We run a plant-health service for fruit growers and still walk the rows by hand to find pests before spraying.
We need a pest diagnosis rover: a self-driving outdoor base that carries our instruments past the trees, so that spray can be dosed tree by tree.

1. Twenty a year, assembled in our own workshop. This is a mid-priced machine; the instruments may cost more than the vehicle.
2. At most 700 mm wide, 850 mm long and 1,600 mm high with everything fitted, and at most 105 kg without extra load.
3. It works on loose soil, climbs 15 degrees loaded, stays parked there without power, turns on the spot at row ends and clears 50 mm stones.
4. Survey speed is 0.5 m/s; between plots it does at least 2.5 m/s.
5. 48 V, to suit our chargers; 140 W average draw on survey; 5 hours on a charge.
6. We supply a C-mount spectral camera, a thermal camera, a laser scanner (at least 1 m above ground) and a satellite antenna with a 5/8-11 thread. The trees stand 1 to 3 m to one side.
7. The spectral camera must aim 40 degrees fore and aft, and from 15 degrees down to 50 up, with a 0.5 kg lamp or filter on it.
8. The spectral and thermal cameras need shade from a high sun.
9. It carries a further 300 N beside the instruments, with its centre at most 60 mm above its support.
10. Rain, dust and 40 °C.
11. People beside it and people out of reach must be able to stop it. One stop control sits at least 700 mm above ground. A dead rover must be towable.
12. The instruments lift off as one unit, and the base still drives without them. Charging and fuse changes need no dismantling.

The designer's answer:

**What the orchard asks of each wheel**

1. I size at the brief's limits: 105 kg plus 300 N is about 135 kg, or 1,324 N, which is 331 N a wheel. A 15 degree slope pulls with 343 N. I take soil drag as a tenth of the weight, 132 N. On 235 mm tyres that is 475 × 0.1175 / 4 = 14 N m a wheel, lasting. Turning on the spot drags the tyres sideways: at a grip of 0.7 it takes up to 331 × 0.7 × 0.1175 = 27 N m, briefly. I allow for jolts of 3 g.

**Turning on the spot within 700 mm**

2. Four fixed, driven wheels steer by skidding. A steered tyre, 235 long and 140 wide, sweeps 239 mm when turned 30 degrees. Two of them leave 222 mm of the 700 between them, and the wheel carriers alone span 280. Castors would fit, but they dig into loose soil. Track (470) and wheelbase (458) are nearly equal, which keeps the scrubbing moderate. The price is tyre wear and torn soil at row ends.

3. Each wheel has its own motor on its axle, just inboard of the rim, and its gears inside the rim. The 86 × 24 mm frameless motor gives 2.1 N m. Without gears, 15 N m would need a stack seven times as long, about 170 mm, where carrier and wheel disc stand 152 apart. A planetary stage with a sun of 12 teeth and a ring of 96 gives 9 to 1, so 18.9 N m before losses. I rate it at 15, with 40 for 10 s in a minute. At 245 rpm the rover does 3.0 m/s.

4. The output shaft is also the planet carrier and runs in two 6005 bearings, 40 mm apart. The tyre's middle plane falls between them, so the wheel does not hang outside its bearings. Housings are 6061 aluminium, sun and planets case-hardened 16MnCr5, ring and shaft 42CrMo4. A lip seal and O-rings keep dirt out.

5. A spring-applied brake of 2 N m sits behind each motor and holds when power is lost: 4 × 2 × 9 / 0.1175 = 613 N against 343 N.

6. On a rigid frame one of four wheels goes light on rough ground, and a skid-steered base then pulls crooked. Each drive therefore sits on a forked carrier of 5 mm steel, swinging 3 degrees down and 7 up. That is 205 × (sin 3° + sin 7°) = 36 mm at the tyre. A tube welded through both legs closes the fork, so both share the wheel's thrust. The 12 mm pivot pin runs in acetal bushes, which need no grease.

**A dry base that stops safely**

7. The chassis is welded from 2 mm S235 tubs and 4 mm walls. Bolted plates would need a seal at every joint; here only lid, panel, cable entries and a few screws do. The battery lies low between the axles. The motor drives stand in the end tubs on 4 mm aluminium plates, which spread their heat over the floor. A 3 mm vacuum-formed ASA cover sheds rain. Twenty a year pay for a forming tool, but not for an injection mould.

8. The 48 V, 15 Ah battery holds 720 Wh: 720 / 140 = 5.1 hours.

9. Two stop buttons and a radio stop act on one stop circuit. It takes away the drives' torque, the brakes' supply, the main contactor and the camera servos' power. A release switch frees the brakes for towing. If the battery is flat, the towing vehicle feeds them through the charging socket.

10. A full battery can't take braking energy, so a 2 ohm resistor outside the rear wall does: 55.2² / 2 = 1.5 kW, which matches rated braking from top speed. Rated torque brakes the laden rover (82 + 30 kg) with 511 N, or 0.46 g; I estimate that it tips at 0.68 g. A stop brakes harder: the spring brakes' 613 N makes 0.56 g. Without the load they make up to 0.76 g, though it then tips later. Stops down 15 degrees must be tested laden and unladen; if wheels lift, the brakes must come on in two steps.

**Instruments that lift off as one**

11. The deck, portal and pole are 40 × 40 slotted aluminium profile. A welded frame would be stiffer for its weight, but each change of instrument would mean new holes. The scanner sits at 1,210 mm, and the antenna stands on top.

12. Two folded 3 mm side supports stand on shelves on the base and drop over pins. Only four M8 screws hold the deck down, and it stays in place while they are out. Two sway braces join the supports into a portal.

13. A rolled shield closes one side, and a flat roof reaches from the top rail to within 1 mm of it. The cameras look out of the open side.

14. The spectral camera turns on two sealed servos of 4 N m. Tilting needs at most 0.8 × 9.81 × 0.112 + 0.5 × 9.81 × 0.072 = 1.2 N m, with the cradle estimated at 0.8 kg. Hung straight on the pan servo, about 2 kg at 150 mm height would put 9 N m of tipping moment into its output bearing in a 3 g jolt. A crossed roller ring takes that, and two sliding pins pass only the torque.

**Cables**

- Each motor cable passes a split gland and unplugs at the motor near the carrier's pivot, where it bends least. A drive comes off without opening the body.
- Most bundles to the rear panel are tied on ledges on both sides of the gap, at the panel just ahead of their terminals.
- Deck cables plug into the rear panel.

**Making, at 20 a year**

- Chassis, carriers, supports, shield, resistor guard, panels: laser and press brake; steel welded and powder coated.
- Housings, shafts, hubs, rims: turned, then milled.
- Gears: sun and planets hobbed, ring cut on a gear shaper; all hardened.
- Profiles: sawn, some tapped at the ends.
- Cover: vacuum formed and routed.
- Gaskets: laser-cut foam.
- Bought: motors, brakes, bearings, seals, dampers, tyres, battery, electronics (but for the power and encoder boards), servos, instruments, gussets and fasteners.

**Assembly and service**

1. Weld and coat the chassis; fit grommets and glands.
2. Build the gearboxes, slide them into the motor housings, and add brake and encoder.
3. Bolt drives to carriers, pin these to the chassis, close the glands on the motor cables, then fit heat plates and motor drives.
4. Fit battery and loaded tray. Wire the rear panel on the bench, then screw it on.
5. Fit wheels, lid and cover.
6. Build the deck aside, stand it on its shelves, and add instruments, rear box, roof and shield.

**Check against the brief**

1. Volume: met, with one forming tool. Price: not costed; parts and working hours are still to be added up.
2. Size: met. 636 mm over the axle ends, 751 from nose to rear stop button (788 once a like button is on the front post), 1,366 to the antenna's top. Mass: estimated at 82 to 94 kg, under 105; to be weighed.
3. Climbing: to be tested, as 14 of 15 N m leave little for soil softer than I assume. Parking: met; on ground with a grip of 0.7 it should start to slip only beyond 20 degrees, where the uphill tyres go light. Turning: met, 27 of 40 N m. Clearance: 55 mm under the drive housings at rest, but 47 at full bump, so **missed** there. The chassis walls then stand at 49, so a smaller motor housing alone would not cure it. Tyres of 245 mm must lift both by 5, to 52 and 54 mm, less what they squash, which is to be measured; if that is over 2 mm, longer buffers must also shorten the upward swing. Climbing then takes 14.5 of 15 N m.
4. Speed: met, 3.0 m/s.
5. 48 V: met. Draw and 5 hours: to be tested without the 300 N. There is almost no reserve, and at a steady 1 m/s I expect about 3.6 hours. With the 300 N, driving should take 61 × 112 / 82 = 83 W and all else 74, so 157 W and 4.6 hours: **missed**. Some 17 W must be saved; where, is to be worked out.
6. Instruments: met; scanner at 1,210 mm.
7. Aim: met, 45 degrees each way, 20 down and 60 up, with the 0.5 kg.
8. Shade: met for the thermal camera with the sun overhead. The spectral camera's lens stands 13 mm outside the top rail when level and about 100 when aimed 60 degrees up, so **missed** there; sun from the open side is not kept out either. The roof must also reach more than 100 mm out on the open side; how far, without blocking the view 50 degrees up, is to be worked out.
9. 300 N: met in the drives and brakes; the strength of the deck's frame in a 3 g jolt is to be worked out, and its sway is to be tested.
10. Weather: to be tested. The payload computer should run about 28 K over the air, so 68 °C on the hottest day, and more in the sun. That, and how warm the closed base gets around battery and electronics, must be worked out and compared with what their makers allow.
11. Stops: met by radio and at the rear, with one button at 795 mm. Both buttons are at the rear, so **missed** for whoever stands in front without the radio stop. A third button must go on the front post; how it joins the stop circuit, and where its cable runs clear of the panning camera, are to be worked out. Towing: met, though with a flat battery it needs 12 or 24 V from the towing vehicle. A long descent can overheat the braking resistor, whose thermal switch then stops the rover; the computer must hold it to a lower speed there, which is yet to be calculated. The resistor's case, near 100 °C when that switch trips, sits just above the rear towing eye, so a perforated guard stands at least 4 mm off it.
12. Lifting off: met, after four screws and six plugs. Driving alone: **missed**, as the stop circuit then stands open at the deck's socket. It needs a stop button on a plug-in mast at least 700 mm above ground, as a bridging plug would leave only the low one; how the mast is held on the base is to be worked out. Three loose aerials for the panel, and caps for its payload and network sockets, must be packed with the rover. The router then works at 5 GHz, as its aerial stands only 17 mm from the hand controller's. Charging: met, at a capped socket on the rear panel. Fuses: five are changed from outside, but for the main fuse and the four drive fuses the deck, cover and lid come off, so **missed**. The rear panel can't grow to take them, between damper pins, lid and braking resistor. A 30 A breaker must take the main switch's place and trip before the main fuse, which is to be tested; the drives need electronic fuses that reset when it is switched off and on.

The model that follows doesn't have the larger tyres, the front stop button, the mast with its button, the wider roof, the breaker, the electronic fuses, the loose aerials and the two caps yet. The stop buttons and the braking test hold up its release. Tyres, roof, breaker, electronic fuses, aerials, caps and the lower draw must follow before we deliver.

design.py (build123d, millimetres) builds the pieces and their assembly, and ends with product, the parts list, where each made piece names the folder of its shop programs. Its other words: bodies: what moves as one, the first standing still; joins: how the copies of a body hold; joints: a tree, each at 0 in the pose drawn; stops: copies that meet at the end of a range; loops: pins that close a linkage; couples: gears, screws, belts and cables; rolls: how it runs on the floor; springs: their two ends; order: each copy with the way it comes from, and how far; show: about six seconds of the product at work; along: threaded on before the wire is fixed; carries: the load of its use; yearly: how many are made in a year; spec: the ratings, loads, sizes and flows of such a product; drives: what moves each axis; tools: tool points with their payload; harnesses: wires and cables with their ends, holds and runs, cut to length. Part 1 of 5:

FILE: design.py
"""Orchard pest diagnosis rover: a sprung, skid-steered base under an instrument deck. The nose points to -y."""
from functools import cache
from math import acos, atan2, cos, degrees, dist, hypot, pi, radians, sin, tan

from build123d import *


# ---- Wheels
TRACK, WHEELBASE = 470, 458
TYRE_D, TYRE_W, LUG_H, LUGS = 235, 140, 7, 14
AXLE_Y, AXLE_Z = WHEELBASE / 2, TYRE_D / 2
RIM_D, RIM_LIP_D, RIM_W, RIM_CIRCLE, DISC_T = 148, 158, 114, 135, 5
WHEEL_SPIGOT, WHEEL_CIRCLE = 50, 70

# ---- Wheel drive: stations run outward along the axle from the carrier's face
DRIVE_X = 140
HOUSING_D, HOUSING_L, GEAR_BORE = 124, 80, 106
TUBE_D, TUBE_BORE, TUBE_L, END_COVER_T = 86, 72, 56, 4
WALL_BACK, WALL_FRONT = -8, 4
STATOR_D, ROTOR_D, ROTOR_BORE, STACK_AT, STACK_L, WINDING_L = 86, 51, 20, 12, 24, 6
STATOR_KEYWAY, STATOR_KEY_AT = (6.2, 1.5), STACK_AT + STACK_L / 2
GEAR_PLATE_AT, RING_AT, RING_W, PLANET_W, SPIDER_AT = 44, 55, 14, 10, 68
RING_D, RING_PILOT = 100, 3
ROTOR_BEARINGS_AT, WAVE_ROOM, WAVE_T = (WALL_FRONT - 9, 43), 1.5, 0.35
NOSE_AT, NOSE_D, NOSE_END, NOSE_FLANGE_T = RING_AT + RING_W, 60, 142, 6
WHEEL_BEARINGS_AT = (82, 122)
HUB_AT, HUB_BORE, HUB_BOSS_D, WHEEL_FACE, AXLE_WASHER_T, AXLE_END = 134, 19, 30, 152, 5, 178
KEY_W, KEY_L, KEY_AT, KEY_FLOOR = 6, 18, 145, 6  # DIN 6885 A
MOUNT_CIRCLE, CASE_CIRCLE, RING_CIRCLE, COVER_CIRCLE, BRAKE_CIRCLE = 106, 115, 90, 79, 48
BRAKE_D, BRAKE_L, BRAKE_SEAT_D, BRAKE_FLAT = 56, 20, 10, 4.5
ENCODER_D, ENCODER_HOLES, ENCODER_LIFT, BOARD_T = 40, 30, 4, 1.6
LEAD_R, MOTOR_SOCKET_R, MOTOR_SOCKET_H, MOTOR_SOCKET_DEPTH = 31.5, 23, 4, 8
MODULE, SUN_TEETH, PLANET_TEETH, RING_TEETH, SHIFT, BACKLASH = 0.8, 12, 42, 96, 0.3, 0.04
RING_BACKLASH = 0.1  # takes up what the ring moves in hardening
ORBIT = MODULE * (SUN_TEETH + PLANET_TEETH) / 2
SUN_W, SUN_LEAD, SUN_SHANK_D, SUN_SHANK_L, PLANET_PIN_D, RACE_D, NEEDLE_D = 13, 1, 7, 15, 7, 8, 12
BEARING_6002, BEARING_6005 = (15, 20.4, 32, 9), (25, 32, 47, 12)  # bore, inner ring, outside, width
SEAT_6002, SEAT_6005, NEEDLE_SEAT, STATOR_SEAT = 32.02, 46.98, NEEDLE_D - 0.02, STATOR_D + 0.1  # G6, N7, N7, and a bond line

# ---- Suspension: points are (x, z)
PIVOT, LOWER_EYE, PIN_D, SWING = (30, 90), (118, 180), 12, (-3, 7)
DAMPER_L, DAMPER_LEAN, EYE_W = 125, 7, 12
UPPER_EYE = (LOWER_EYE[0] - DAMPER_L * sin(radians(DAMPER_LEAN)), LOWER_EYE[1] + DAMPER_L * cos(radians(DAMPER_LEAN)))
CARRIER_T, CARRIER_HALF, BUSH_D, PIVOT_TUBE_D = 5, 65, 16, 22
SCALLOP_D, SCALLOP_DEPTH = 60, 10
FRAME_HALF, FRAME_T = 70, 4
SPRING_AT, SPRING_L, SPRING_FREE, SPRING_D, SPRING_WIRE, SPRING_COILS = 16, 70, 76.5, 34, 5, 5  # 52 N/mm: the rated load leaves 17 of the wheel's 25 of bump
BUFFER_L, PISTON_AT, CLIP_T, GROOVE_D, KEEPER_D, KEEPER_T = 12, 62, 1.1, 9, 12, 1
KEEPER_OFF = (GROOVE_D + KEEPER_D) / 2 + 0.3
PIN_HOLES, KEEPERS = [(s * x, z) for x, z in (PIVOT, UPPER_EYE) for s in (1, -1)], [(PIVOT[0], PIVOT[1] + KEEPER_OFF), (UPPER_EYE[0], UPPER_EYE[1] - KEEPER_OFF)]

# ---- Chassis
SHEET_T, TUB_TOP, TUB_LIP, GASKET_T, GASKET_SHUT = 2, 319, 18, 6, 4
CENTRE_HALF, CENTRE_FLOOR, END_HALF, END_FLOOR = 128, 76, 82, 185
BULKHEAD_Y, END_WALL_Y, PANEL_Y = AXLE_Y - FRAME_HALF - FRAME_T, AXLE_Y + FRAME_HALF + FRAME_T, 356
LID_Z, HEAT_PLATE_T, TUB_GLAND_X, MOTOR_DRIVE_X = TUB_TOP + GASKET_SHUT, 4, 24, 60
TUB_GLAND, LID_GLAND, GLAND_RIM, GLAND_H, GLAND_NUT_H, MOTOR_CABLE_D, CAMERA_CABLE_D = 25, 16, 5, 22, 5, 8.2, 4.5
GLAND_FLATS, GLAND_ROOM = {TUB_GLAND: 30, LID_GLAND: 20}, 40
GASKET_LEDGE = (2 * (END_HALF - SHEET_T), 16)
LEDGE_SCREWS = [(0, FRAME_T + GASKET_LEDGE[1] / 2 - END_WALL_Y), (0, PANEL_Y - FRAME_T - GASKET_LEDGE[1] / 2)]
LID_SCREWS = [(s * (x + 10), y) for s in (-1, 1) for x, y in ((END_HALF, -AXLE_Y - 50), (END_HALF, -AXLE_Y + 40), (CENTRE_HALF, 0), (END_HALF, AXLE_Y - 50),
                                                              (END_HALF, AXLE_Y + 40), (END_HALF, PANEL_Y - 20))]
PILLARS, PILLAR_L = [(s * (CENTRE_HALF + 10), y) for s in (-1, 1) for y in (-130, 130)], 60
WAY_X, WAY_Z, GROMMET_HOLE, TIE_MOUNT_H = 26, 288, 34, 5
BATTERY, BATTERY_Y, PAD_T, PAD_SHUT, STRAP_X, STRAP_T = (190, 250, 115), -12, 6, 4, 111, 3
TRAY_Z, TRAY_Y, LEDGE, LEDGE_HOLE_Y, TUB_TIE_Y, BRIDGE_H, BRIDGE_HALF = 205, (-149, 130), (18, 85), -27.5, 15, 62, 100
TRAY_SCREWS = [(s * (CENTRE_HALF - SHEET_T - LEDGE[0] / 2), y) for s in (1, -1) for y in (-113, 58)]
CLINCH_HOLE, LID_STANDOFF_D, BOARD_STANDOFF_D = 5.4, 7.1, 4.2  # self-clinching nuts and standoffs
POWER_BOARD, POWER_BOARD_AT, POWER_BOARD_LIFT = (96, 160), (68, -28), 6
POWER_BOARD_HOLES = [(x, y) for x in (-43, 43) for y in (-75, 0, 75)]
TIE_LEDGE, TIE_LEDGE_Z, TIE_HOLE_D, TIE_EDGE = (76, 25), 266, 5, 6
RESISTOR, RESISTOR_Z, RESISTOR_SCREWS, RESISTOR_GLAND_AT = (124, 40, 30), 160, [(-70, 0), (70, 0)], (327, 205)
RESISTOR_GUARD, GUARD_SCREWS = (80, 38, 26), [(-50, -38), (50, -38)]  # half its width, its depth and its drop, all inside

# ---- Rear panel: points are (x, z)
PANEL_HALF, PANEL_BOTTOM, PANEL_TOP, PANEL_GASKET_T, PANEL_GASKET_SHUT = END_HALF + 5, 166, TUB_TOP - 3, 3, 2
PANEL_WINDOW = [(END_HALF - 6, END_FLOOR + 7), (END_HALF - 6, 300)]
REAR_WINDOW = [(PANEL_WINDOW[0][0], z) for z in (END_FLOOR + 4, TUB_TOP - 9)]  # its sill lies below the tie that holds the braking resistor's leads
PANEL_SCREWS = [(x, z) for z in (PANEL_BOTTOM + 8, PANEL_TOP - 8) for x in (-68, 0, 68)]
AERIALS = {"stop aerial": 32, "hand aerial": 49, "router aerial": 66}
PANEL_PARTS = {  # place, thread, the bezel's diameter and height, depth, and the plugs that it takes outside and inside
    "stop": ((-50, 226), 22, 30, 8, 40), "main": ((22, 244), 22, 32, 6, 36), "reset": ((-12, 244), 7, 11, 7, 18), "release": ((22, 208), 16, 22, 6, 24),
    "charge": ((-12, 208), 16, 20, 4, 22, "M12 power 4"), "payload": ((-58, 284), 16, 20, 4, 22, "M12 power 4"),
    "network": ((-26, 284), 16, 20, 4, 28, "M12 8", "RJ45"), "deck stop": ((6, 284), 16, 20, 4, 22, "M12 4"),
    **{key: ((x, 284), 6, 10, 8, 12, "SMA") for key, x in AERIALS.items()}}
PANEL_FLATS, PANEL_NUT_FLATS, PANEL_NUT_H = {6: 2.5, 7: 3, 16: 7}, {6: 8, 7: 10, 16: 19, 22: 27}, 3
FUSE_BOX, FUSE_BOX_AT, FUSE_BOX_SCREWS, FUSE_STUD_Y = (26, 52, 24), (60, 232), [(0, -32), (0, 32)], -17
TIE_SHELF, TIE_SHELF_Z, TIE_SHELF_SCREWS = (140, 76), 269, [(-45, 257), (-27, 257)]

# ---- Body cover
COVER_T, COVER_TOP, SKIRT_Z, CHIN_Z, COVER_DRAFT, COVER_R = 3, 388, 205, 248, 3.5, 10
NOSE_Y, TAIL_Y, NOSE_Z, NOSE_HALF, SHOULDER_Y, SHOULDER_HALF = -355, 360, 340, 119, 160, 169
ARCH = [(88, SKIRT_Z), (150, 288), (268, 288), (318, CHIN_Z)]
RECESS_Z, RECESS_FRONT, RECESS_BACK, RECESS_HALF = 333, -337, -140, (96, 134)
RECESS_SCREWS = [(s * x, y) for s in (-1, 1) for x, y in ((80, -318), (110, -215))]
FRONT_CAMERA, FRONT_CAMERA_Y, CAMERA_FOOT_H, CAMERA_FOOT_X = (76, 62, 48), -262, 26, 51
CAMERA_WAY, RECESS_DRAINS, DRAIN_D = (0, -178), [(-60, -325), (60, -325)], 8

# ---- Deck and portal
BAR, SLOT_W, SLOT_LIP, SLOT_DEPTH, CORE_D = 40, 8.2, 4.3, 12.2, 6.8  # 40 x 40 profile, slot 8
DECK_W, DECK_L, DECK_Y, DECK_Z, PLATE_T = 440, 600, -20, 500, 3
DECK_FRONT, DECK_REAR, RAIL_X, FLOOR_Z = DECK_Y - DECK_L / 2, DECK_Y + DECK_L / 2, (DECK_W - BAR) / 2, DECK_Z - BAR
POSTS_Y, PORTAL_Z = (DECK_FRONT + BAR / 2, DECK_REAR - BAR / 2), 900
POST_L = PORTAL_Z - BAR - DECK_Z
POLE_L, SCANNER_Z, CROSS_Y = 400, 1210, 170
CROSS_Z = FLOOR_Z - PLATE_T - BAR / 2
GUSSET, GUSSET_W, GUSSET_T, GUSSET_HOLES = 78, 38, 6, (25, 60)
SIDE_TOP, SIDE_FOOT, SIDE_HALF, SIDE_LIP = 496, 170, (85, 225), 26
SIDE_WINDOW, SIDE_SCREWS_Y = ((60, 272), (108, 394)), (-190, 190)
SIDE_LEAN = degrees(atan2(SIDE_HALF[1] - SIDE_HALF[0], FLOOR_Z - SIDE_FOOT))
BRACE_SCREWS_AT, BRACE_SCREW_IN, BRACE_DEPTH, BRACE_EDGE, BRACE_NUT_HOLE = (228, 298), 16, 44, 12, 8.7  # up the side supports' lips
OUTRIGGER_Y, OUTRIGGER_Z, OUTRIGGER_EDGE, SHELF_T = 50, 188, 14, 3
DECK_PIN_Y, DECK_PIN, WELD_NUT_HOLE = 25, (8, 12), 10.6
SHIELD_T, SHIELD_H, SHIELD_R, SHIELD_FOLD, SHIELD_FLAT, SHIELD_SCREWS_Z = 1.5, 318, 329, 26, 25, (633, 741, 849)
BOX, BOX_X, BOX_Z, BOX_T = (158, 88, 149), -100, 462, 3
BOX_SCREWS_Z, BOX_RELIEF, BOX_TIE_DROP, BOX_TIE_LEDGE, PAYLOAD_Z = (72, 135), 7, 36, 22, 522
AERIAL_L, AERIAL_BRACKET_X, AERIAL_SPAN, AERIAL_REACH = 110, 130, 160, 42
STOP_STATION, STOP_STATION_X, STOP_STATION_SCREWS, STOP_AERIAL = (68, 68, 53), 36, [(0, -26), (0, 26)], (115, 30, -36)
DECK_SCREWS = [(s * RAIL_X, y) for s in (-1, 1) for y in (-270, 0, 230)]
CROSS_SCREWS = [(x, s * CROSS_Y) for s in (-1, 1) for x in (-85, 85)]
DECK_WAYS, ROOF_SCREWS_Y = ((-76, 219), (-24, 219)), (-200, 200)
THERMAL, THERMAL_AT, THERMAL_HANG_Y = (52, 46, 44), (20, 45, 760), 92

# ---- Camera mount: heights are above the deck plate
PAN_AT, PAN_D, PAN_HOUSING_H, TURNTABLE_Z, PAN_CIRCLE = (-28, 110), 100, 24, 36, 91
TILT_X, TILT_Z, CHEEK_Y, CHEEK_T, OPTICAL_DROP = -20, 222, 37, 6, 70
PAN_BEARING, PAN_BEARING_CIRCLES, DRIVE_PIN = (20, 41.5, 70, 12), (28, 57), (3, 12)  # crossed roller ring RU42
PAN_RANGE, TILT_RANGE, OVERRUN = (-45, 45), (-20, 60), 5
SERVO, SERVO_HOLES, HORN_H, HORN_CIRCLE = (59, 34, 40), [(x, y) for x in (-36, 9) for y in (-12, 12)], 10, 14
TILT_SERVO_HOLES = [(y, x) for x, y in SERVO_HOLES]  # it hangs with its sockets downward
CHEEK_SCREWS = [(x, s * 17) for s in (-1, 1) for x in (-22, 8)]
SPECTROGRAPH, SPECTROGRAPH_X, LINK_SCREWS = (54, 60, 46), 88, [(-12, 12), (16, -12)]
STOP_BLOCK, STOP_BLOCK_R, STOP_BLOCK_TURN, TILT_PIN_R, TILT_PIN_TURN, CAP_HOLES = (36, 14, 33), 59, -20, 27, -18, 32

# ---- Bought electronics: size, fixing holes in the base, and sockets on top (plug, x, y, turn)
UNITS = {
    "Motor drive": ((34, 104, 52), [(0, -40), (0, 40)], {
        "supply": ("XT30", 0, -40, 0), "can in": ("JST GH 4", 0, -24, 0), "can out": ("JST GH 4", 0, -10, 0),
        "stop": ("JST PH 4", 11, -24, 90), "motor": ("MR60", 0, 12, 0), "feedback": ("Micro-Fit 2x7", 0, 36, 0)}),
    "Computer": ((100, 116, 36), [(-38, -46), (38, 46)], {
        "can": ("JST GH 4", 34, -44, 0), "camera": ("USB-A", 10, -10, 0), "imu": ("USB-A", -20, -44, 90),
        "lan": ("RJ45", -32, 10, 0), "supply": ("Micro-Fit 2x1", 20, 46, 0), "aerial": ("SMA", -2, 42, 0)}),
    "Router": ((96, 70, 24), [(-38, -25), (38, 25)], {
        "lan": ("RJ45", -32, 10, 0), "payload": ("RJ45", -8, 10, 0), "aerial": ("SMA", 14, 20, 0), "supply": ("Micro-Fit 2x1", 34, -20, 0)}),
    "Converter": ((96, 60, 24), [(-30, -20), (30, 20)], {"in": ("JST VH 2", 36, 0, 90), "out": ("Micro-Fit 2x2", 30, -20, 0)}),
    "Inertial unit": ((36, 32, 16), [(-12, -10), (12, 10)], {"usb": ("USB-C", 0, 0, 90)}),
    "Radio stop": ((46, 32, 22), [(-12, -10), (12, 10)], {"contact": ("JST XH 4", 6, 0, 0), "aerial": ("SMA", -14, 4, 0)}),
    "Contactor": ((46, 54, 40), [(-8, -20), (8, 20)], {"coil": ("JST PH 4", 0, 18, 0), "in": ("ring M5", -12, -12, 0), "out": ("ring M5", 12, -12, 0)}),
    "Main fuse": ((24, 58, 20), [(0, -22), (0, 22)], {"in": ("ring M5", 0, 15, 0), "out": ("ring M5", 0, -15, 0)}),
    "Towing converter": ((72, 16, 32), [(-28, 0), (28, 0)], {"in": ("JST VH 2", -6, 0, 0), "out": ("Micro-Fit 2x1", 22, 0, 0)}),
}
TRAY_UNITS = {"Computer": (-62, -90), "Router": (-68, 12), "Converter": (-68, 96), "Inertial unit": (40, -133),
              "Radio stop": (89, -133), "Contactor": (92, 100), "Main fuse": (40, 98), "Towing converter": (-70, 56.5)}
PAYLOAD, PAYLOAD_FIN = (138, 66, 86), 14
PAYLOAD_SOCKETS = {key: (plug, 18 * (k - 3), -40 if k % 2 else -12) for k, (key, plug) in enumerate({  # two staggered rows leave 16 and more between the plugs
    "servos": "M8 4", "spectral": "M12 8", "supply": "M12 power 4", "antenna": "SMA", "network": "M12 8", "scanner": "M12 8", "thermal": "M12 8"}.items())}
SOCKETS = {"XT30": (10.6, 5.6, 6), "MR60": (20.5, 7.8, 8), "JST GH 4": (6.8, 4.6, 3), "JST PH 4": (10.2, 4.8, 5), "JST XH 4": (12.8, 6.2, 5),
           "JST VH 2": (8.4, 9, 7), "Micro-Fit 2x1": (7.4, 7.4, 6), "Micro-Fit 2x2": (7.4, 7.4, 6), "Micro-Fit 2x7": (22.4, 7.4, 6),
           "USB-A": (12.6, 5.2, 12), "USB-C": (8.6, 2.8, 6.5), "RJ45": (12, 7, 13)}  # mouth and depth
PLUG_WALL = 1.9
ROUND_SOCKETS = {"SMA": (6.4, 4), "M8 4": (8, 7), "M12 4": (12, 9), "M12 8": (12, 9), "M12 power 4": (12, 9), "M17 16": (13, 10)}  # M8 and M12 to IEC 61076-2, IP67

PITCH = {3: 0.5, 4: 0.7, 5: 0.8, 6: 1, 8: 1.25, 12: 1.25, 16: 1.5, 25: 1.5}
CLEAR = {3: 3.4, 4: 4.5, 5: 5.5, 6: 6.6, 8: 9}
WASHER_M5 = (5.3, 15, 1.2)  # ISO 7093
SEALING_WASHER, STATOR_SCREW = (4.3, 9, 0.8), (6, 20)
SUB, FOOT = Mode.SUBTRACT, (Align.CENTER, Align.CENTER, Align.MIN)


# ======== Sketches and features that many pieces share

def polar(r, angle):
    return r * cos(radians(angle)), r * sin(radians(angle))


def circle_of(d, count, start=0):
    return [polar(d / 2, start + 360 * k / count) for k in range(count)]


def both_sides(half):
    """A symmetric outline from its right half."""
    return [*half, *[(-p[0], *p[1:]) for p in reversed(half)]]


def facing(at, way, across=None):
    """A place whose z points along way."""
    return Plane(origin=at, x_dir=across, z_dir=way).location


def outline(points, plane=Plane.XY, r=0):
    """A polygon of (u, v) or (u, v, corner radius)."""
    with BuildSketch() as s:
        Polygon(*[p[:2] for p in points], align=None)
        for u, v, *own in points:
            if radius := own[0] if own else r:
                fillet(s.vertices().sort_by_distance((u, v, 0))[0], radius)
    face = s.face()
    return plane * (face if face.normal_at().Z > 0 else -face)


def folded(points, t, plane=Plane.XY):
    """The section of bent sheet that lies left of a line of (u, v) or (u, v, inner radius); the usual radius is t."""
    ways = [(Vector(b[:2]) - Vector(a[:2])).normalized() for a, b in zip(points, points[1:])]
    near, far = [], []
    for (u, v, *own), a, b in zip(points, [ways[0], *ways], [*ways, ways[-1]]):
        turn, r = a.cross(b).Z, own[0] if own else t
        shift = Vector(-(a + b).Y, (a + b).X) * (t / (1 + a.dot(b)))
        radii = (0, 0) if abs(turn) < 1e-9 else (r + t, r) if turn > 0 else (r, r + t)
        near.append((u, v, radii[0]))
        far.append((u + shift.X, v + shift.Y, radii[1]))
    return outline(near + far[::-1], plane)


def chamfered(profile):
    """(diameter, z) or (diameter, z, chamfer) as plain (radius, z) corners."""
    corners = [Vector(p[0] / 2, p[1]) for p in profile]
    out = []
    for k, (p, here) in enumerate(zip(profile, corners)):
        beside = (corners[k - 1], corners[(k + 1) % len(corners)])
        out += [here + (other - here).normalized() * p[2] for other in beside] if len(p) > 2 else [here]
    return [(p.X, p.Y) for p in out]


def half_section(profile):
    return outline(chamfered(profile), Plane.XZ)


def turned(profile):
    with BuildPart() as p:
        revolve(half_section(profile), Axis.Z)
    return p.part


def sleeve(bore, d, length):
    return turned([(bore, 0), (d, 0), (d, length), (bore, length)])


@cache
def tapped(d, depth):
    """A blind thread below z = 0, with the tap drill's hole and point under it."""
    core, deep = d - PITCH[d], depth + 3 * PITCH[d]
    return turned([(0, 0), (d, 0), (d, -depth), (core, -depth), (core, -deep), (0, -deep - 0.18 * core)])


def pierce(points, d, plane=Plane.XY, reach=800):
    """Round holes square to a plane, as far as reach on both its sides."""
    with Locations(*[plane.location * Pos(*p) for p in points]):
        Cylinder(d / 2, 2 * reach, mode=SUB)


def tap(points, d, depth, z, up=1):
    """Blind threads in the face at z, which looks up (1) or down (-1)."""
    tool = tapped(d, depth)
    with Locations(*[facing((x, y, z), (0, 0, up)) for x, y in points]):
        add(tool, mode=SUB)


def sink(places, d, depth):
    """Flat-bottomed holes under each place."""
    with Locations(*[place * Pos(0, 0, -depth) for place in places]):
        Cylinder(d / 2, depth, align=FOOT, mode=SUB)


def socket(place, plug):
    if plug in ROUND_SOCKETS:
        d, depth = ROUND_SOCKETS[plug]
        add(place * Pos(0, 0, -depth) * sleeve(d - 2 * PLUG_WALL, d, depth), mode=SUB)
    else:
        with Locations(place):
            Box(*SOCKETS[plug], align=(Align.CENTER, Align.CENTER, Align.MAX), mode=SUB)


def tooth_flanks(teeth, shift, thinner, addendum=1.0, dedendum=1.25, start=0):
    """Points on both involute flanks of each tooth, 20 degrees, in order round the wheel."""
    pitch_r, angle = MODULE * teeth / 2, radians(20)
    base, root, tip = pitch_r * cos(angle), pitch_r + MODULE * (shift - dedendum), pitch_r + MODULE * (shift + addendum)
    at_base = (MODULE * (pi / 2 + 2 * shift * tan(angle)) - thinner) / (2 * pitch_r) + tan(angle) - angle
    radii = [root + (tip - root) * k / 4 for k in range(5)]
    rolls = [acos(min(base / r, 1)) for r in radii]
    flank = [(r, degrees(at_base - tan(a) + a + 0.3 * max(base / r - 1, 0))) for r, a in zip(radii, rolls)]
    return [[polar(r, start + 360 * k / teeth + side * half) for r, half in flank[::-side]] for k in range(teeth) for side in (-1, 1)]


def gear_outline(flanks):
    with BuildSketch() as s:
        with BuildLine():
            for flank, following in zip(flanks, flanks[1:] + flanks[:1]):
                if len(flanks) > 60:
                    ThreePointArc(*flank[::2])
                else:
                    Spline(*flank)
                RadiusArc(flank[-1], following[0], -hypot(*flank[-1]))
        make_face()
    return s.sketch


# ======== Wheels

LUG = [(-19, -8), (-19, 6), (-8, 28), (1, 74), (29, 74), (18, 28), (1, 9), (-2, -8)]  # round the tyre, across it


def make_tyre():
    """Foam-filled, with two staggered rows of hooked lugs."""
    def crown(r, half):
        side = [(RIM_D / 2, RIM_W / 2), (RIM_LIP_D / 2 + 1, RIM_W / 2), (83, half - 2), (87, half), (r - 14, half), (r - 8, half - 3), (r - 4.5, half - 9), (r - 2, 48), (r, 28)]
        return outline([(u, -v) for u, v in side] + side[::-1], Plane.XZ.rotated((0, 0, 180)))

    def lug(side):
        with BuildPart() as one:
            extrude(outline([(u, side * v) for u, v in LUG], Plane.YZ.offset(90)), 30)
            revolve(crown(AXLE_Z, TYRE_W / 2), Axis.Z, mode=Mode.INTERSECT)
        return one.part
    rows = [(lug(1), 0), (lug(-1), 180 / LUGS)]
    with BuildPart() as p:
        revolve(crown(AXLE_Z - LUG_H, TYRE_W / 2 - 3), Axis.Z)
        for row, start in rows:
            with PolarLocations(0, LUGS, start):
                add(row)
    return p.part


RIM = [(RIM_D - 6, -4, 0.5), (RIM_LIP_D, -4, 1), (RIM_LIP_D, 0, 0.5), (RIM_D, 0), (RIM_D, RIM_W, 1), (126, RIM_W, 0.5), (126, RIM_W - 10), (RIM_D - 6, RIM_W - 10)]


def make_rim():
    with BuildPart() as p:
        revolve(half_section(RIM), Axis.Z)
        sink([Pos(x, y, RIM_W) for x, y in circle_of(RIM_CIRCLE, 6, 30)], 5, 10)
    return p.part


def make_wheel_disc():
    with BuildPart() as p:
        Cylinder(RIM_LIP_D / 2, DISC_T, align=FOOT)
        pierce([(0, 0)], WHEEL_SPIGOT + 0.2)
        pierce(circle_of(WHEEL_CIRCLE, 6), CLEAR[6])
        pierce(circle_of(RIM_CIRCLE, 6, 30), CLEAR[5])
    return p.part


# ======== Body cover

WAIST = both_sides([(NOSE_HALF, NOSE_Y), (SHOULDER_HALF, -SHOULDER_Y + 25), (SHOULDER_HALF, SHOULDER_Y - 25), (NOSE_HALF, TAIL_Y)])


def cover_form(inset, bottom):
    """The faceted body with its nose recess, inset from the outer skin."""
    def facet(a, b, lean):
        """The plane through the level edge a-b, leaning in from upright."""
        along = (Vector(b) - Vector(a)).normalized()
        out = Vector(along.Y, -along.X, 0) * cos(radians(lean)) + Vector(0, 0, sin(radians(lean)))
        return Plane(origin=Vector(a) - out * inset, z_dir=out)
    waist = [(x, y, NOSE_Z) for x, y in WAIST]
    front, back = RECESS_HALF
    with BuildPart() as scoop:
        floor = outline(both_sides([(front + inset, RECESS_FRONT - inset, 14 + inset), (back + inset, RECESS_BACK + inset, 70 + inset)]), Plane.XY.offset(RECESS_Z - inset))
        extrude(floor, COVER_TOP - RECESS_Z + 10)
        draft([f for f in scoop.faces() if abs(f.normal_at().Z) < 0.1], Plane.XY.offset(RECESS_Z), -8)
        fillet(scoop.edges().group_by(Axis.Z)[0], 3 + inset)
    with BuildPart() as p:
        with Locations((0, 0, bottom)):
            Box(500, 900, COVER_TOP - inset - bottom, align=FOOT)
        for a, b in zip(waist, waist[1:] + waist[:1]):
            split(bisect_by=facet(a, b, COVER_DRAFT), keep=Keep.BOTTOM)
        for a, b in ((waist[-1], waist[0]), (waist[3], waist[4])):
            split(bisect_by=facet(a, b, degrees(atan2(abs(a[1]) - SHOULDER_Y, COVER_TOP - NOSE_Z))), keep=Keep.BOTTOM)
        fillet([e for e in p.edges() if e.center().Z > bottom + 1], COVER_R - inset)
        add(scoop.part, mode=SUB)
        fillet(p.new_edges, 2.5 if inset else 5.4)
    return p.part


PANEL_NOTCH, CAMERA_WAY_D = (2 * PANEL_HALF + 6, TUB_TOP), 34


def wheel_arch(end):
    arch = [*ARCH, (400, CHIN_Z), (400, SKIRT_Z - 10), (ARCH[0][0], SKIRT_Z - 10)]
    return outline([(end * y, z, 25 if z > CHIN_Z else 0) for y, z in arch], Plane.YZ)


def make_body_cover():
    skin, room = cover_form(0, SKIRT_Z), cover_form(COVER_T, SKIRT_Z - 5)
    with BuildPart() as p:
        add(skin)
        add(room, mode=SUB)
        for s in (-1, 1):
            extrude(wheel_arch(s), 250, both=True, mode=SUB)
        with Locations((0, TAIL_Y, 0)):
            Box(PANEL_NOTCH[0], 40, PANEL_NOTCH[1], align=FOOT, mode=SUB)
        pierce(PILLARS, 7)
        pierce(RECESS_SCREWS, 5.5)
        pierce([CAMERA_WAY], CAMERA_WAY_D)
        pierce(RECESS_DRAINS, DRAIN_D)
        pierce([(s * CAMERA_FOOT_X, FRONT_CAMERA_Y) for s in (-1, 1)], 9.5)
    return p.part


def make_recess_plate():
    front, back = RECESS_HALF
    with BuildPart() as p:
        extrude(outline(both_sides([(front - 4, RECESS_FRONT + 4, 10), (back - 5, RECESS_BACK - 4, 66)])), SHEET_T)
        pierce(RECESS_SCREWS, CLEAR[4])
        pierce([CAMERA_WAY], GLAND_FLATS[LID_GLAND] + 8)
        pierce(RECESS_DRAINS, DRAIN_D)
        pierce([(s * CAMERA_FOOT_X, FRONT_CAMERA_Y) for s in (-1, 1)], CLINCH_HOLE)
    return p.part


CAMERA_SCREWS = [(-24, 0), (24, 0)]
CAMERA_SOCKET = facing((0, FRONT_CAMERA[1] / 2, 18), (0, 1, 0), (1, 0, 0))


def make_camera_foot():
    half = FRONT_CAMERA[0] / 2
    with BuildPart() as p:
        extrude(folded(both_sides([(-CAMERA_FOOT_X - 8, 0), (-half, 0), (-half, CAMERA_FOOT_H - SHEET_T)]), SHEET_T, Plane.XZ), 27, both=True)
        pierce([*CAMERA_SCREWS, (-CAMERA_FOOT_X, 0), (CAMERA_FOOT_X, 0)], CLEAR[4])
    return p.part


def make_front_camera():
    w, d, h = FRONT_CAMERA
    with BuildPart() as p:
        Box(w, d, h, align=FOOT)
        fillet(p.edges().filter_by(Axis.Z) + p.edges().group_by(Axis.Z)[-1], 6)
        with BuildSketch(Plane.XZ.offset(d / 2)):
            with Locations((0, h / 2 - 3)):
                RectangleRounded(w - 16, h - 24, 4)
                Circle(10, mode=SUB)
                Circle(7)
        extrude(amount=-2.5, mode=SUB)
        with BuildSketch(Plane.XY.offset(5), Plane.XY.offset(h - 12)):  # the seams of base and cap
            Rectangle(w, d)
            RectangleRounded(w - 2, d - 2, 5, mode=SUB)
        extrude(amount=1.5, mode=SUB)
        with Locations((0, 0, h)), GridLocations(0, 12, 1, 4):
            Box(w - 20, 5, 3, mode=SUB)
        sink([facing((x, y, 0), (0, 0, -1)) for x, y in CAMERA_SCREWS], 4, 8)
        socket(CAMERA_SOCKET, "M8 4")
    return p.part


# ======== Deck, portal and shield

@cache
def profile_section():
    half, lip = BAR / 2, BAR / 2 - SLOT_LIP
    slot = outline(both_sides([(4.5, half - SLOT_DEPTH), (10, lip - 2.4), (10, lip), (SLOT_W / 2, lip), (SLOT_W / 2, half + 1)]))
    with BuildSketch() as s:
        RectangleRounded(BAR, BAR, 3)
        with PolarLocations(0, 4):
            add(slot, mode=SUB)
        with GridLocations(30, 30, 2, 2):
            Rectangle(5.6, 5.6, mode=SUB)
        Circle(CORE_D / 2, mode=SUB)
    return s.sketch


CORE_THREAD = 22


def profile_bar(length, ends=()):
    """Slotted profile along z, centred, with M8 in the core at the ends named (-1, 1)."""
    section = profile_section()
    with BuildPart() as p:
        extrude(section, length / 2, both=True)
        for end in ends:
            sink([facing((0, 0, end * length / 2), (0, 0, end))], 8, CORE_THREAD)
    return p.part


def make_long_rail():
    return profile_bar(DECK_L)


def make_short_rail():
    return profile_bar(DECK_W - 2 * BAR)


def make_cross_rail():
    return profile_bar(DECK_W, (-1, 1))


def make_post():
    return profile_bar(POST_L, (1,))


def make_pole():
    return profile_bar(POLE_L, (1,))


def make_top_rail():
    bar = profile_bar(DECK_L)
    with BuildPart() as p:
        add(bar)
        pierce([(0, y - DECK_Y) for y in POSTS_Y], CLEAR[8], Plane.XZ)
        sink([facing((0, BAR / 2, y - DECK_Y), (0, 1, 0)) for y in POSTS_Y], 15, SLOT_DEPTH + 0.8)
    return p.part


def make_end_cap():
    with BuildPart() as p:
        with BuildSketch():
            RectangleRounded(BAR, BAR, 3)
        extrude(amount=4)
        chamfer(p.edges().group_by(Axis.Z)[-1], 0.8)
        with Locations((0, 0, -10)):
            Cylinder((CORE_D + 0.1) / 2, 10, align=FOOT)
    return p.part


def make_gusset():
    """Cast corner bracket: legs along x and z, a hollow-edged web at each side."""
    with BuildPart() as p:
        extrude(outline([(0, 0), (GUSSET, 0), (GUSSET, 9), (34, 34, 140), (9, GUSSET), (0, GUSSET)], Plane.XZ), GUSSET_W / 2, both=True)
        extrude(outline([(GUSSET_T, GUSSET_T, 3), (2 * GUSSET, GUSSET_T), (GUSSET_T, 2 * GUSSET)], Plane.XZ), GUSSET_W / 2 - 3.5, both=True, mode=SUB)
        pierce([(a, 0) for a in GUSSET_HOLES], CLEAR[8])
        pierce([(0, a) for a in GUSSET_HOLES], CLEAR[8], Plane.YZ)
    return p.part


NUT_T, NUT_NECK = 5.6, 1.7


def make_slot_nut(d, holes=(0,)):
    """Lies along x under the lips of a slot whose face is z = 0."""
    with BuildPart() as p:
        section = both_sides([(3.9, NUT_NECK - SLOT_LIP), (3.9, -SLOT_LIP), (6.7, -SLOT_LIP), (6.7, -SLOT_LIP - 3.6), (4.7, -SLOT_LIP - NUT_T)])
        extrude(outline(section, Plane.YZ.offset(holes[0] - 10)), holes[-1] - holes[0] + 20)
        pierce([(a, 0) for a in holes], d)
    return p.part


def stop_block_screws():
    middle, along = Vector(polar(STOP_BLOCK_R, STOP_BLOCK_TURN - 90)), Vector(polar(10, STOP_BLOCK_TURN))
    return [((middle + along * s).X, (middle + along * s).Y) for s in (-1, 1)]


def make_deck_plate():
    mount = Plane(origin=PAN_AT)
    with BuildPart() as p:
        with BuildSketch():
            with Locations((0, DECK_Y)):
                RectangleRounded(DECK_W - 16, DECK_L - 30, 5)
        extrude(amount=PLATE_T)
        pierce(DECK_SCREWS + CROSS_SCREWS, CLEAR[6])
        pierce(DECK_WAYS, GROMMET_HOLE)
        pierce([(0, 0)], 22, mount)
        pierce(SERVO_HOLES, CLEAR[3], mount)
        pierce(stop_block_screws(), CLEAR[4], mount)
        pierce(circle_of(PAN_CIRCLE, 4, 45), 5, mount)  # the pan housing finds the servo's axis before it is tightened
    return p.part


def make_side_support():
    """Drawn lying: x along the rover, y the height above the ground, z outward. The slanted edges are folded in."""
    foot, top = SIDE_HALF
    with BuildPart() as p:
        extrude(outline(both_sides([(foot - 6, SIDE_FOOT, 3), (top - 6, FLOOR_Z), (top - 6, SIDE_TOP, 4)])), PLATE_T)
        edge = Vector(top - foot, FLOOR_Z - SIDE_FOOT)
        across = Plane(origin=(foot - 6, SIDE_FOOT, 0), x_dir=(edge.Y, -edge.X, 0), z_dir=-edge).offset(-8)
        lip = extrude(folded([(-1, 0), (PLATE_T, 0), (PLATE_T, -SIDE_LIP)], PLATE_T, across), 20 - edge.length, mode=Mode.PRIVATE)
        add([lip, lip.mirror(Plane.YZ)])
        for s in SIDES:
            on_lip = Plane(origin=(s * (foot - 6), SIDE_FOOT, -BRACE_SCREW_IN), x_dir=(s * edge.X, edge.Y, 0), z_dir=(s * edge.Y, -edge.X, 0))
            pierce([(at, 0) for at in BRACE_SCREWS_AT], CLEAR[6] + 0.4, on_lip, 3 * PLATE_T)
        extrude(outline(both_sides(SIDE_WINDOW), r=6), PLATE_T, mode=SUB)
        half = DECK_PIN[0] / 2 + 0.15
        for y in (-DECK_PIN_Y, DECK_PIN_Y):  # flared slots drop over the outrigger's pins
            slot = both_sides([(half + 5, SIDE_FOOT), (half, SIDE_FOOT + 10), (half, OUTRIGGER_Z + half + 1, 3)])
            extrude(outline(slot, Plane(origin=(y, 0))), PLATE_T, mode=SUB)
        pierce([(y, DECK_Z - BAR / 2) for y in SIDE_SCREWS_Y], CLEAR[6])
        pierce(both_sides([(OUTRIGGER_Y, OUTRIGGER_Z), (CROSS_Y, CROSS_Z)]), CLEAR[8])
    return p.part


BRACE_SCREWS = both_sides([(DECK_W / 2 - BRACE_SCREW_IN, at) for at in BRACE_SCREWS_AT])


def make_sway_brace():
    """Screwed to the lips of both side supports, it makes a portal of them that sways at 16 Hz when laden; y runs up the lips"""
    half, foot, top = DECK_W / 2 - BRACE_SCREW_IN + BRACE_EDGE, BRACE_SCREWS_AT[0] - BRACE_EDGE, BRACE_SCREWS_AT[1] + BRACE_EDGE
    with BuildPart() as p:
        extrude(outline(both_sides([(half - 70, top - BRACE_DEPTH, 30), (half - 2 * BRACE_EDGE, foot, 4), (half, foot, 4), (half, top, 4)])), -PLATE_T)
        pierce(BRACE_SCREWS, BRACE_NUT_HOLE)
    return p.part


def make_outrigger():
    """Carries a side support; its deep legs reach from the tub's floor to the tray's ledges. Drawn in place."""
    half, top, foot = OUTRIGGER_Y + OUTRIGGER_EDGE, OUTRIGGER_Z + OUTRIGGER_EDGE, CENTRE_FLOOR + 8
    with BuildPart() as p:
        extrude(folded([(CENTRE_HALF, -half), (DECK_W / 2, -half), (DECK_W / 2, half), (CENTRE_HALF, half)], SHEET_T), top)
        extrude(outline([(0, foot), (CENTRE_HALF + 6, foot), (DECK_W / 2 - 14, SIDE_FOOT, 6), (DECK_W, SIDE_FOOT), (DECK_W, top), (0, top)], Plane.XZ),
                100, both=True, mode=Mode.INTERSECT)
        pierce(both_sides([(OUTRIGGER_Y, OUTRIGGER_Z)]), WELD_NUT_HOLE, Plane.YZ)
        pierce(both_sides([(DECK_PIN_Y, OUTRIGGER_Z)]), DECK_PIN[0] + 0.1, Plane.YZ)
    return p.part


def make_outrigger_shelf():
    """Welded to the tub and into the outrigger, it braces the legs fore and aft; the side support stands on its end"""
    half, face, ledge = OUTRIGGER_Y + OUTRIGGER_EDGE - SHEET_T - 0.2, DECK_W / 2, SIDE_HALF[0] - 7
    side = [(CENTRE_HALF, half), (face - 8, half), (face - 8, ledge, 3), (face + 10, ledge, 5)]
    with BuildPart() as p:
        extrude(outline([*side, *[(x, -y, *r) for x, y, *r in side[::-1]]]), SHELF_T)
        with BuildSketch():
            with Locations(((CENTRE_HALF + face) / 2, 0)), GridLocations(0, half - 4, 1, 2):
                Circle(22)
        extrude(amount=SHELF_T, mode=SUB)
    return p.part


SHIELD_APEX = SHIELD_FLAT + DECK_L / 2 / tan(radians(SHIELD_FOLD))  # where the tangents to the rolled arc meet


def make_shield():
    half = DECK_L / 2
    with BuildPart() as p:
        extrude(folded([(-BAR / 2, half), (SHIELD_FLAT, half, 2), (SHIELD_APEX, 0, SHIELD_R), (SHIELD_FLAT, -half, 2), (-BAR / 2, -half)], SHIELD_T), -SHIELD_H)
        pierce([(0, z - PORTAL_Z) for z in SHIELD_SCREWS_Z], CLEAR[8], Plane.XZ)
    return p.part


def make_shield_roof():
    with BuildPart() as p:
        extrude(folded([(DECK_W, 0), (BAR / 2, 0), (BAR / 2, -32)], SHEET_T, Plane.XZ), DECK_L / 2 - 4, both=True)
        with Locations((SHIELD_APEX - SHIELD_R / sin(radians(SHIELD_FOLD)), 0)):
            Cylinder(SHIELD_R - 0.8, 100, mode=Mode.INTERSECT)
        pierce([(y, -BAR / 2) for y in ROOF_SCREWS_Y], CLEAR[6], Plane.YZ)
    return p.part


BOX_RAIL_SCREWS = [(x, DECK_Z - BAR / 2 - BOX_Z) for x in (-55, 55)]
PAYLOAD_SCREWS = [(x, z) for x in (-55, 55) for z in (20, 70)]


def make_rear_box():
    """Front wall with both ends folded back, open above and below. The cables are tied under a ledge at its foot"""
    w, d, h = BOX
    with BuildPart() as p:
        extrude(folded(both_sides([(-w / 2, d), (-w / 2, 0)]), BOX_T, Plane.XY.offset(BOX_RELIEF)), h - BOX_RELIEF)
        extrude(folded([(0, BOX_RELIEF + 1), (0, -BOX_TIE_DROP), (-BOX_TIE_LEDGE, -BOX_TIE_DROP)], BOX_T, Plane.YZ), w / 2 - BOX_RELIEF, both=True)
        pierce([(x, TIE_EDGE - BOX_TIE_LEDGE) for x in range(-63, 64, 18)], TIE_HOLE_D)
        pierce(BOX_RAIL_SCREWS, CLEAR[6], Plane.XZ)
        pierce([(d - 14, z) for z in BOX_SCREWS_Z], CLEAR[4], Plane.YZ)
    return p.part


def make_box_back():
    """It ends level with the computer's sockets, so that a hand reaches the plugs from behind and from below"""
    w, d, h = BOX
    foot = PAYLOAD_Z - BOX_Z
    with BuildPart() as p:
        extrude(folded(both_sides([(w / 2 - BOX_T, d - 24), (w / 2 - BOX_T, d)]), SHEET_T, Plane.XY.offset(foot)), h - foot)
        pierce([(d - 14, z) for z in BOX_SCREWS_Z], CLINCH_HOLE, Plane.YZ)
        pierce([(x, z + foot) for x, z in PAYLOAD_SCREWS], CLEAR[4], Plane.XZ)
    return p.part


AERIAL_HOLES, AERIAL_BRACKET_SCREWS = [(s * AERIAL_SPAN / 2, AERIAL_REACH) for s in (-1, 1)], (-30, 30)


def make_aerial_bracket():
    """On the rear rail; it holds the two 2.4 GHz aerials upright and 1.3 wavelengths apart"""
    with BuildPart() as p:
        extrude(folded([(12, 0), (0, 0), (0, 8 - BAR)], PLATE_T, Plane.YZ), AERIAL_BRACKET_SCREWS[1] + 12, both=True)
        extrude(outline(both_sides([(AERIAL_BRACKET_SCREWS[1] + 12, 12), (AERIAL_SPAN / 2 + 10, AERIAL_REACH - 10, 6), (AERIAL_SPAN / 2 + 10, AERIAL_REACH + 10, 8)])), -PLATE_T)
        pierce([(x, -BAR / 2) for x in AERIAL_BRACKET_SCREWS], CLEAR[6], Plane.XZ)
        for at in AERIAL_HOLES:
            extrude(Pos(at) * keyed(6, PANEL_PLAY), -PLATE_T, mode=SUB)
    return p.part


def make_stop_plate():
    """Under the shield's two upper screws on the rear post, it carries the deck's stop button and the radio stop's aerial"""
    half, edge = (SHIELD_SCREWS_Z[2] - SHIELD_SCREWS_Z[1]) / 2, STOP_STATION_X + STOP_STATION[0] / 2
    x, y, z = STOP_AERIAL
    with BuildPart() as p:
        extrude(outline([(-14, -half - 14, 6), (x + 16, -half - 14, 6), (x + 16, z - 8), (edge, z - 8, 6), (edge, half + 14, 6), (-14, half + 14, 6)], Plane.XZ), -SHEET_T)
        extrude(folded([(y + 11, z), (0, z), (0, z - 9)], SHEET_T, Plane.YZ.offset(x)), 16, both=True)
        pierce([(0, -half), (0, half)], CLEAR[8], Plane.XZ)
        pierce([(STOP_STATION_X + u, v) for u, v in STOP_STATION_SCREWS], CLEAR[4], Plane.XZ)
        extrude(Pos(STOP_AERIAL) * keyed(6, PANEL_PLAY), -SHEET_T, mode=SUB)
    return p.part


STOP_STATION_SOCKET = facing((0, -STOP_STATION[1] / 2, 18), (0, -1, 0), (1, 0, 0))
MUSHROOM = [(0, 0), (18, 0), (18, 9), (40, 9, 1), (40, 19, 4), (0, 21)]


def make_stop_station():
    w, h, d = STOP_STATION
    with BuildPart() as p:
        Box(w, h, d, align=FOOT)
        fillet(p.edges().filter_by(Axis.Z), 7)
        chamfer(p.edges().group_by(Axis.Z)[-1], 2)
        sink([facing((x, y, 0), (0, 0, -1)) for x, y in STOP_STATION_SCREWS], 4, 9)
        socket(STOP_STATION_SOCKET, "M12 4")
    return p.part


def make_aerial():
    with BuildPart() as p:
        revolve(half_section([(0, 0), (12, 0), (12, 20, 1), (9, 22), (7, AERIAL_L, 2), (0, AERIAL_L)]), Axis.Z)
        extrude(keyed(6), -PANEL_PARTS["stop aerial"][4])
    return p.part


# ======== Wheel drive

MOTOR_HOUSING = [(TUBE_BORE, -TUBE_L, 1), (TUBE_D, -TUBE_L, 0.5), (TUBE_D, 0), (HOUSING_D, 0, 1), (HOUSING_D, HOUSING_L, 0.5), (GEAR_BORE, HOUSING_L, 1),
                 (GEAR_BORE, GEAR_PLATE_AT - 1), (STATOR_SEAT, GEAR_PLATE_AT - 1, 0.5), (STATOR_SEAT, STACK_AT), (STATOR_D - 4, STACK_AT), (STATOR_D - 4, WALL_FRONT),
                 (SEAT_6002, WALL_FRONT, 0.5), (SEAT_6002, WALL_FRONT - 9), (28, WALL_FRONT - 9), (28, WALL_BACK), (TUBE_BORE, WALL_BACK)]
LEAD_HOLE = 8.5


def make_motor_housing():
    with BuildPart() as p:
        revolve(half_section(MOTOR_HOUSING), Axis.Z)
        tap(circle_of(MOUNT_CIRCLE, 4, 45), 6, 13, 0, -1)
        tap(circle_of(COVER_CIRCLE, 4, 45), 3, 8, -TUBE_L, -1)
        tap(circle_of(BRAKE_CIRCLE, 2, 90), 3, 7, WALL_BACK, -1)
        tap(circle_of(CASE_CIRCLE, 6), 4, 10, HOUSING_L)
        sink([Pos(LEAD_R, 0, WALL_FRONT)], LEAD_HOLE, WALL_FRONT - WALL_BACK)
        sink([facing((-HOUSING_D / 2, 0, STATOR_KEY_AT), (-1, 0, 0))], 6, HOUSING_D / 4)
    return p.part


def seal_groove(d, z):
    """A groove in a spigot for an O-ring of 2 mm cord."""
    return [(d, z - 1.4), (d - 3.1, z - 1.4), (d - 3.1, z + 1.4), (d, z + 1.4)]


END_SEAL_AT, CASE_SEAL_AT = 7.2, 6.5
END_COVER = [(0, 0), (TUBE_D - 0.4, 0, 0.5), (TUBE_D - 0.4, END_COVER_T), (TUBE_BORE - 0.1, END_COVER_T), *seal_groove(TUBE_BORE - 0.1, END_SEAL_AT),
             (TUBE_BORE - 0.1, 11, 0.5), (0, 11)]


def make_end_cover():
    with BuildPart() as p:
        revolve(half_section(END_COVER), Axis.Z)
        pierce(circle_of(COVER_CIRCLE, 4, 45), CLEAR[3])
        pierce([(MOTOR_SOCKET_R, 0)], 16)
    return p.part


def make_stator():
    with BuildPart() as p:
        Cylinder(STATOR_D / 2, STACK_L, align=FOOT)
        with Locations((0, 0, STACK_L / 2)), PolarLocations(33, 12):
            Box(12, 13, STACK_L + 2 * WINDING_L)
        pierce([(0, 0)], ROTOR_D + 1)
        with Locations((-STATOR_D / 2, 0, 0)):
            Box(2 * STATOR_KEYWAY[1], STATOR_KEYWAY[0], STACK_L, align=FOOT, mode=SUB)
    return p.part


def make_rotor():
    with BuildPart() as p:
        Cylinder(ROTOR_D / 2, STACK_L, align=FOOT)
        with PolarLocations(ROTOR_D / 2, 8):
            Box(6, 2, STACK_L, align=FOOT, mode=SUB)
        pierce([(0, 0)], ROTOR_BORE)
    return p.part


SHAFT_BACK = WALL_BACK - BRAKE_L

ROTOR_SHAFT = [(0, SHAFT_BACK + 1), (6.1, SHAFT_BACK + 1), (6.1, SHAFT_BACK), (BRAKE_SEAT_D - 0.03, SHAFT_BACK, 0.4), (BRAKE_SEAT_D - 0.03, WALL_BACK + 2),
               (15.01, WALL_BACK + 2, 0.5), (15.01, WALL_FRONT), (19, WALL_FRONT), (19, WALL_FRONT + 3), (24, WALL_FRONT + 3, 0.5), (24, STACK_AT),
               (ROTOR_BORE - 0.04, STACK_AT), (ROTOR_BORE - 0.04, ROTOR_BEARINGS_AT[1], 0.5),
               (15, ROTOR_BEARINGS_AT[1]), (15, RING_AT, 0.5),  # the sun's shank swells this journal by 0.01, to k5
               (SUN_SHANK_D, RING_AT), (SUN_SHANK_D, RING_AT - SUN_SHANK_L - 1), (6.8, RING_AT - SUN_SHANK_L - 1), (6.8, RING_AT - 18), (0, RING_AT - 19.2)]
FLAT_L = 19


def make_rotor_shaft():
    with BuildPart() as p:
        revolve(half_section(ROTOR_SHAFT), Axis.Z)
        with Locations((BRAKE_FLAT + 2, 0, SHAFT_BACK)):
            Box(4, 10, FLAT_L, align=FOOT, mode=SUB)
    return p.part


def make_brake():
    """Coil, springs and pressure plates; z = 0 is its back."""
    with BuildPart() as p:
        revolve(half_section([(15, 0), (BRAKE_D, 0, 0.5), (BRAKE_D, BRAKE_L), (15, BRAKE_L), (15, 17.1), (41, 17.1), (41, 13.9), (15, 13.9)]), Axis.Z)
        pierce(circle_of(BRAKE_CIRCLE, 2, 90), CLEAR[3])
        sink([facing((x, y, 0), (0, 0, -1)) for x, y in circle_of(BRAKE_CIRCLE, 2, 90)], 6, 5)
        sink([facing((x, y, 0), (0, 0, -1)) for x, y in circle_of(ENCODER_HOLES, 2)], 3, 7)
    return p.part


def make_brake_disc():
    with BuildPart() as p:
        revolve(half_section([(0, 8), (14, 8), (14, 14), (40, 14), (40, 17), (14, 17), (14, 18.5), (0, 18.5)]), Axis.Z)
        with BuildSketch():
            Circle(BRAKE_SEAT_D / 2)
            split(bisect_by=Plane.YZ.offset(BRAKE_FLAT + 0.03), keep=Keep.BOTTOM)
        extrude(amount=BRAKE_L, mode=SUB)
    return p.part


def make_encoder_board():
    with BuildPart() as p:
        Cylinder(ENCODER_D / 2, BOARD_T, align=FOOT)
        pierce(circle_of(ENCODER_HOLES, 2), 3.2)
    return p.part


WAVE_AT = ROTOR_BEARINGS_AT[1] + BEARING_6002[3] + WAVE_ROOM
GEAR_PLATE_T, SEAT_FLOOR = RING_AT - GEAR_PLATE_AT, WAVE_AT - GEAR_PLATE_AT
GEAR_PLATE = [(SEAT_6002, -2, 0.8), (44, -2, 0.5), (44, 0), (GEAR_BORE - 0.3, 0, 0.5), (GEAR_BORE - 0.3, GEAR_PLATE_T + RING_PILOT, 0.5),
              (RING_D, GEAR_PLATE_T + RING_PILOT, 0.3), (RING_D, GEAR_PLATE_T), (25, GEAR_PLATE_T), (25, SEAT_FLOOR), (SEAT_6002, SEAT_FLOOR)]


def make_wave_washer():
    """Drawn 0.2 into the ring that it presses."""
    rise = WAVE_ROOM + 0.2 - WAVE_T
    with BuildPart() as p:
        extrude(folded(both_sides([(-17, 0), (-14.5, 0, 4), (-10.5, rise, 4), (-8, rise, 4), (-2, 0, 4)]), WAVE_T, Plane.XZ), 17, both=True)
        Cylinder(31.6 / 2, 10, mode=Mode.INTERSECT)
        pierce([(0, 0)], 26.5)
    return p.part


def make_gear_plate():
    """Its rim is piloted on the ring gear; the rotor's front bearing slides in its seat against a wave washer."""
    with BuildPart() as p:
        revolve(half_section(GEAR_PLATE), Axis.Z)
        pierce(circle_of(RING_CIRCLE, 4, 45), CLEAR[4])
        sink([facing((x, y, 0), (0, 0, -1)) for x, y in circle_of(RING_CIRCLE, 4, 45)], 8, 3.5)
    return p.part


SUN_TIP_D, PLANET_TIP_D, RING_TIP_D = (MODULE * n for n in (SUN_TEETH + 2 + 2 * SHIFT, PLANET_TEETH + 2 - 2 * SHIFT, RING_TEETH - 2 - 2 * SHIFT))
SUN_SHANK = [(0, -SUN_SHANK_L), (SUN_SHANK_D + 0.025, -SUN_SHANK_L, 0.5), (SUN_SHANK_D + 0.025, 0), (0, 0)]
SUN_HEAD = [(0, 0), (SUN_TIP_D + 1, 0), (SUN_TIP_D + 1, SUN_W, SUN_LEAD + 0.5), (0, SUN_W)]  # its chamfer leads the teeth in between the planets
RING_FLANKS = tooth_flanks(RING_TEETH, -SHIFT, -RING_BACKLASH, 1.25, 1, 180 / RING_TEETH)
RING_BLANK = [(RING_TIP_D - 0.2, 0), (RING_D - 0.03, 0, 0.5), (RING_D - 0.03, RING_W, 0.5), (RING_TIP_D - 0.2, RING_W)]


def make_sun_gear():
    with BuildPart() as p:
        extrude(gear_outline(tooth_flanks(SUN_TEETH, SHIFT, BACKLASH)), SUN_W, dir=(0, 0, 1))
        revolve(half_section(SUN_HEAD), Axis.Z, mode=Mode.INTERSECT)
        revolve(half_section(SUN_SHANK), Axis.Z)
    return p.part


def make_planet_gear():
    with BuildPart() as p:
        extrude(gear_outline(tooth_flanks(PLANET_TEETH, -SHIFT, BACKLASH)), PLANET_W, dir=(0, 0, 1))
        pierce([(0, 0)], NEEDLE_SEAT)
    return p.part


def make_ring_gear():
    with BuildPart() as p:
        revolve(half_section(RING_BLANK), Axis.Z)
        extrude(gear_outline(RING_FLANKS), RING_W, dir=(0, 0, 1), mode=SUB)
        pierce(circle_of(RING_CIRCLE, 4, 45), CLEAR[4])
    return p.part


SPIDER_T, PLANET_PLAY = 8, 0.2
PLANET_PIN = [(0, -12.2), (13.5, -12.2, 0.3), (13.5, -PLANET_W - 2 * PLANET_PLAY), (RACE_D - 0.005, -PLANET_W - 2 * PLANET_PLAY), (RACE_D - 0.005, 0),  # h6 for HK0810
              (PLANET_PIN_D + 0.025, 0), (PLANET_PIN_D + 0.025, SPIDER_T, 0.5), (0, SPIDER_T)]


def make_planet_pin():
    return turned(PLANET_PIN)


HUB_END = WHEEL_FACE + DISC_T
OUTPUT_SHAFT = [(0, SPIDER_AT + 1), (14, SPIDER_AT + 1), (14, SPIDER_AT), (58, SPIDER_AT, 0.5), (58, SPIDER_AT + SPIDER_T, 0.5), (30, SPIDER_AT + SPIDER_T),
                (30, WHEEL_BEARINGS_AT[0]), (25.01, WHEEL_BEARINGS_AT[0]), (25.01, HUB_AT - 0.5, 0.5), (HUB_BORE - 0.02, HUB_AT - 0.5),
                (HUB_BORE - 0.02, HUB_END - 1, 0.5), (12, HUB_END - 1), (12, AXLE_END, 1), (0, AXLE_END)]


def make_output_shaft():
    """The planet carrier and the wheel's axle in one."""
    with BuildPart() as p:
        revolve(half_section(OUTPUT_SHAFT), Axis.Z)
        pierce(circle_of(2 * ORBIT, 3), PLANET_PIN_D)
        with BuildSketch(Plane.YZ.offset(KEY_FLOOR)):
            with Locations((0, KEY_AT)):
                SlotOverall(KEY_L, KEY_W, rotation=90)
        extrude(amount=KEY_W, mode=SUB)
    return p.part


def make_key():
    with BuildPart() as p:
        with BuildSketch(Plane.YZ):
            SlotOverall(KEY_L - 0.1, KEY_W - 0.02, rotation=90)
        extrude(amount=KEY_W)
    return p.part


CIRCLIP_T = 1.75  # DIN 472, bore 47
BEARING_HOUSING = [(64, NOSE_AT, 0.5), (RING_D, NOSE_AT), (RING_D, NOSE_AT - RING_PILOT, 0.3), (GEAR_BORE - 0.04, NOSE_AT - RING_PILOT, 0.5),
                   *seal_groove(GEAR_BORE - 0.04, NOSE_AT + CASE_SEAL_AT), (GEAR_BORE - 0.04, HOUSING_L),
                   (HOUSING_D, HOUSING_L, 0.5), (HOUSING_D, HOUSING_L + NOSE_FLANGE_T, 0.5), (NOSE_D, HOUSING_L + NOSE_FLANGE_T, 6), (NOSE_D, NOSE_END, 1),
                   (42, NOSE_END, 0.5), (42, HUB_AT), (SEAT_6005, HUB_AT), (SEAT_6005, WHEEL_BEARINGS_AT[0]), (49.5, WHEEL_BEARINGS_AT[0]),
                   (49.5, WHEEL_BEARINGS_AT[0] - 1.85), (SEAT_6005, WHEEL_BEARINGS_AT[0] - 1.85), (SEAT_6005, 77.5, 0.5), (64, 77.5)]


def make_bearing_housing():
    with BuildPart() as p:
        revolve(half_section(BEARING_HOUSING), Axis.Z)
        pierce(circle_of(CASE_CIRCLE, 6), CLEAR[4])
        tap(circle_of(RING_CIRCLE, 4, 45), 4, 10.5, NOSE_AT, -1)
    return p.part


SPACER_L = WHEEL_BEARINGS_AT[1] - WHEEL_BEARINGS_AT[0] - BEARING_6005[3]
BEARING_SPACER = [(25.2, 0), (30, 0, 0.3), (30, SPACER_L, 0.3), (25.2, SPACER_L)]
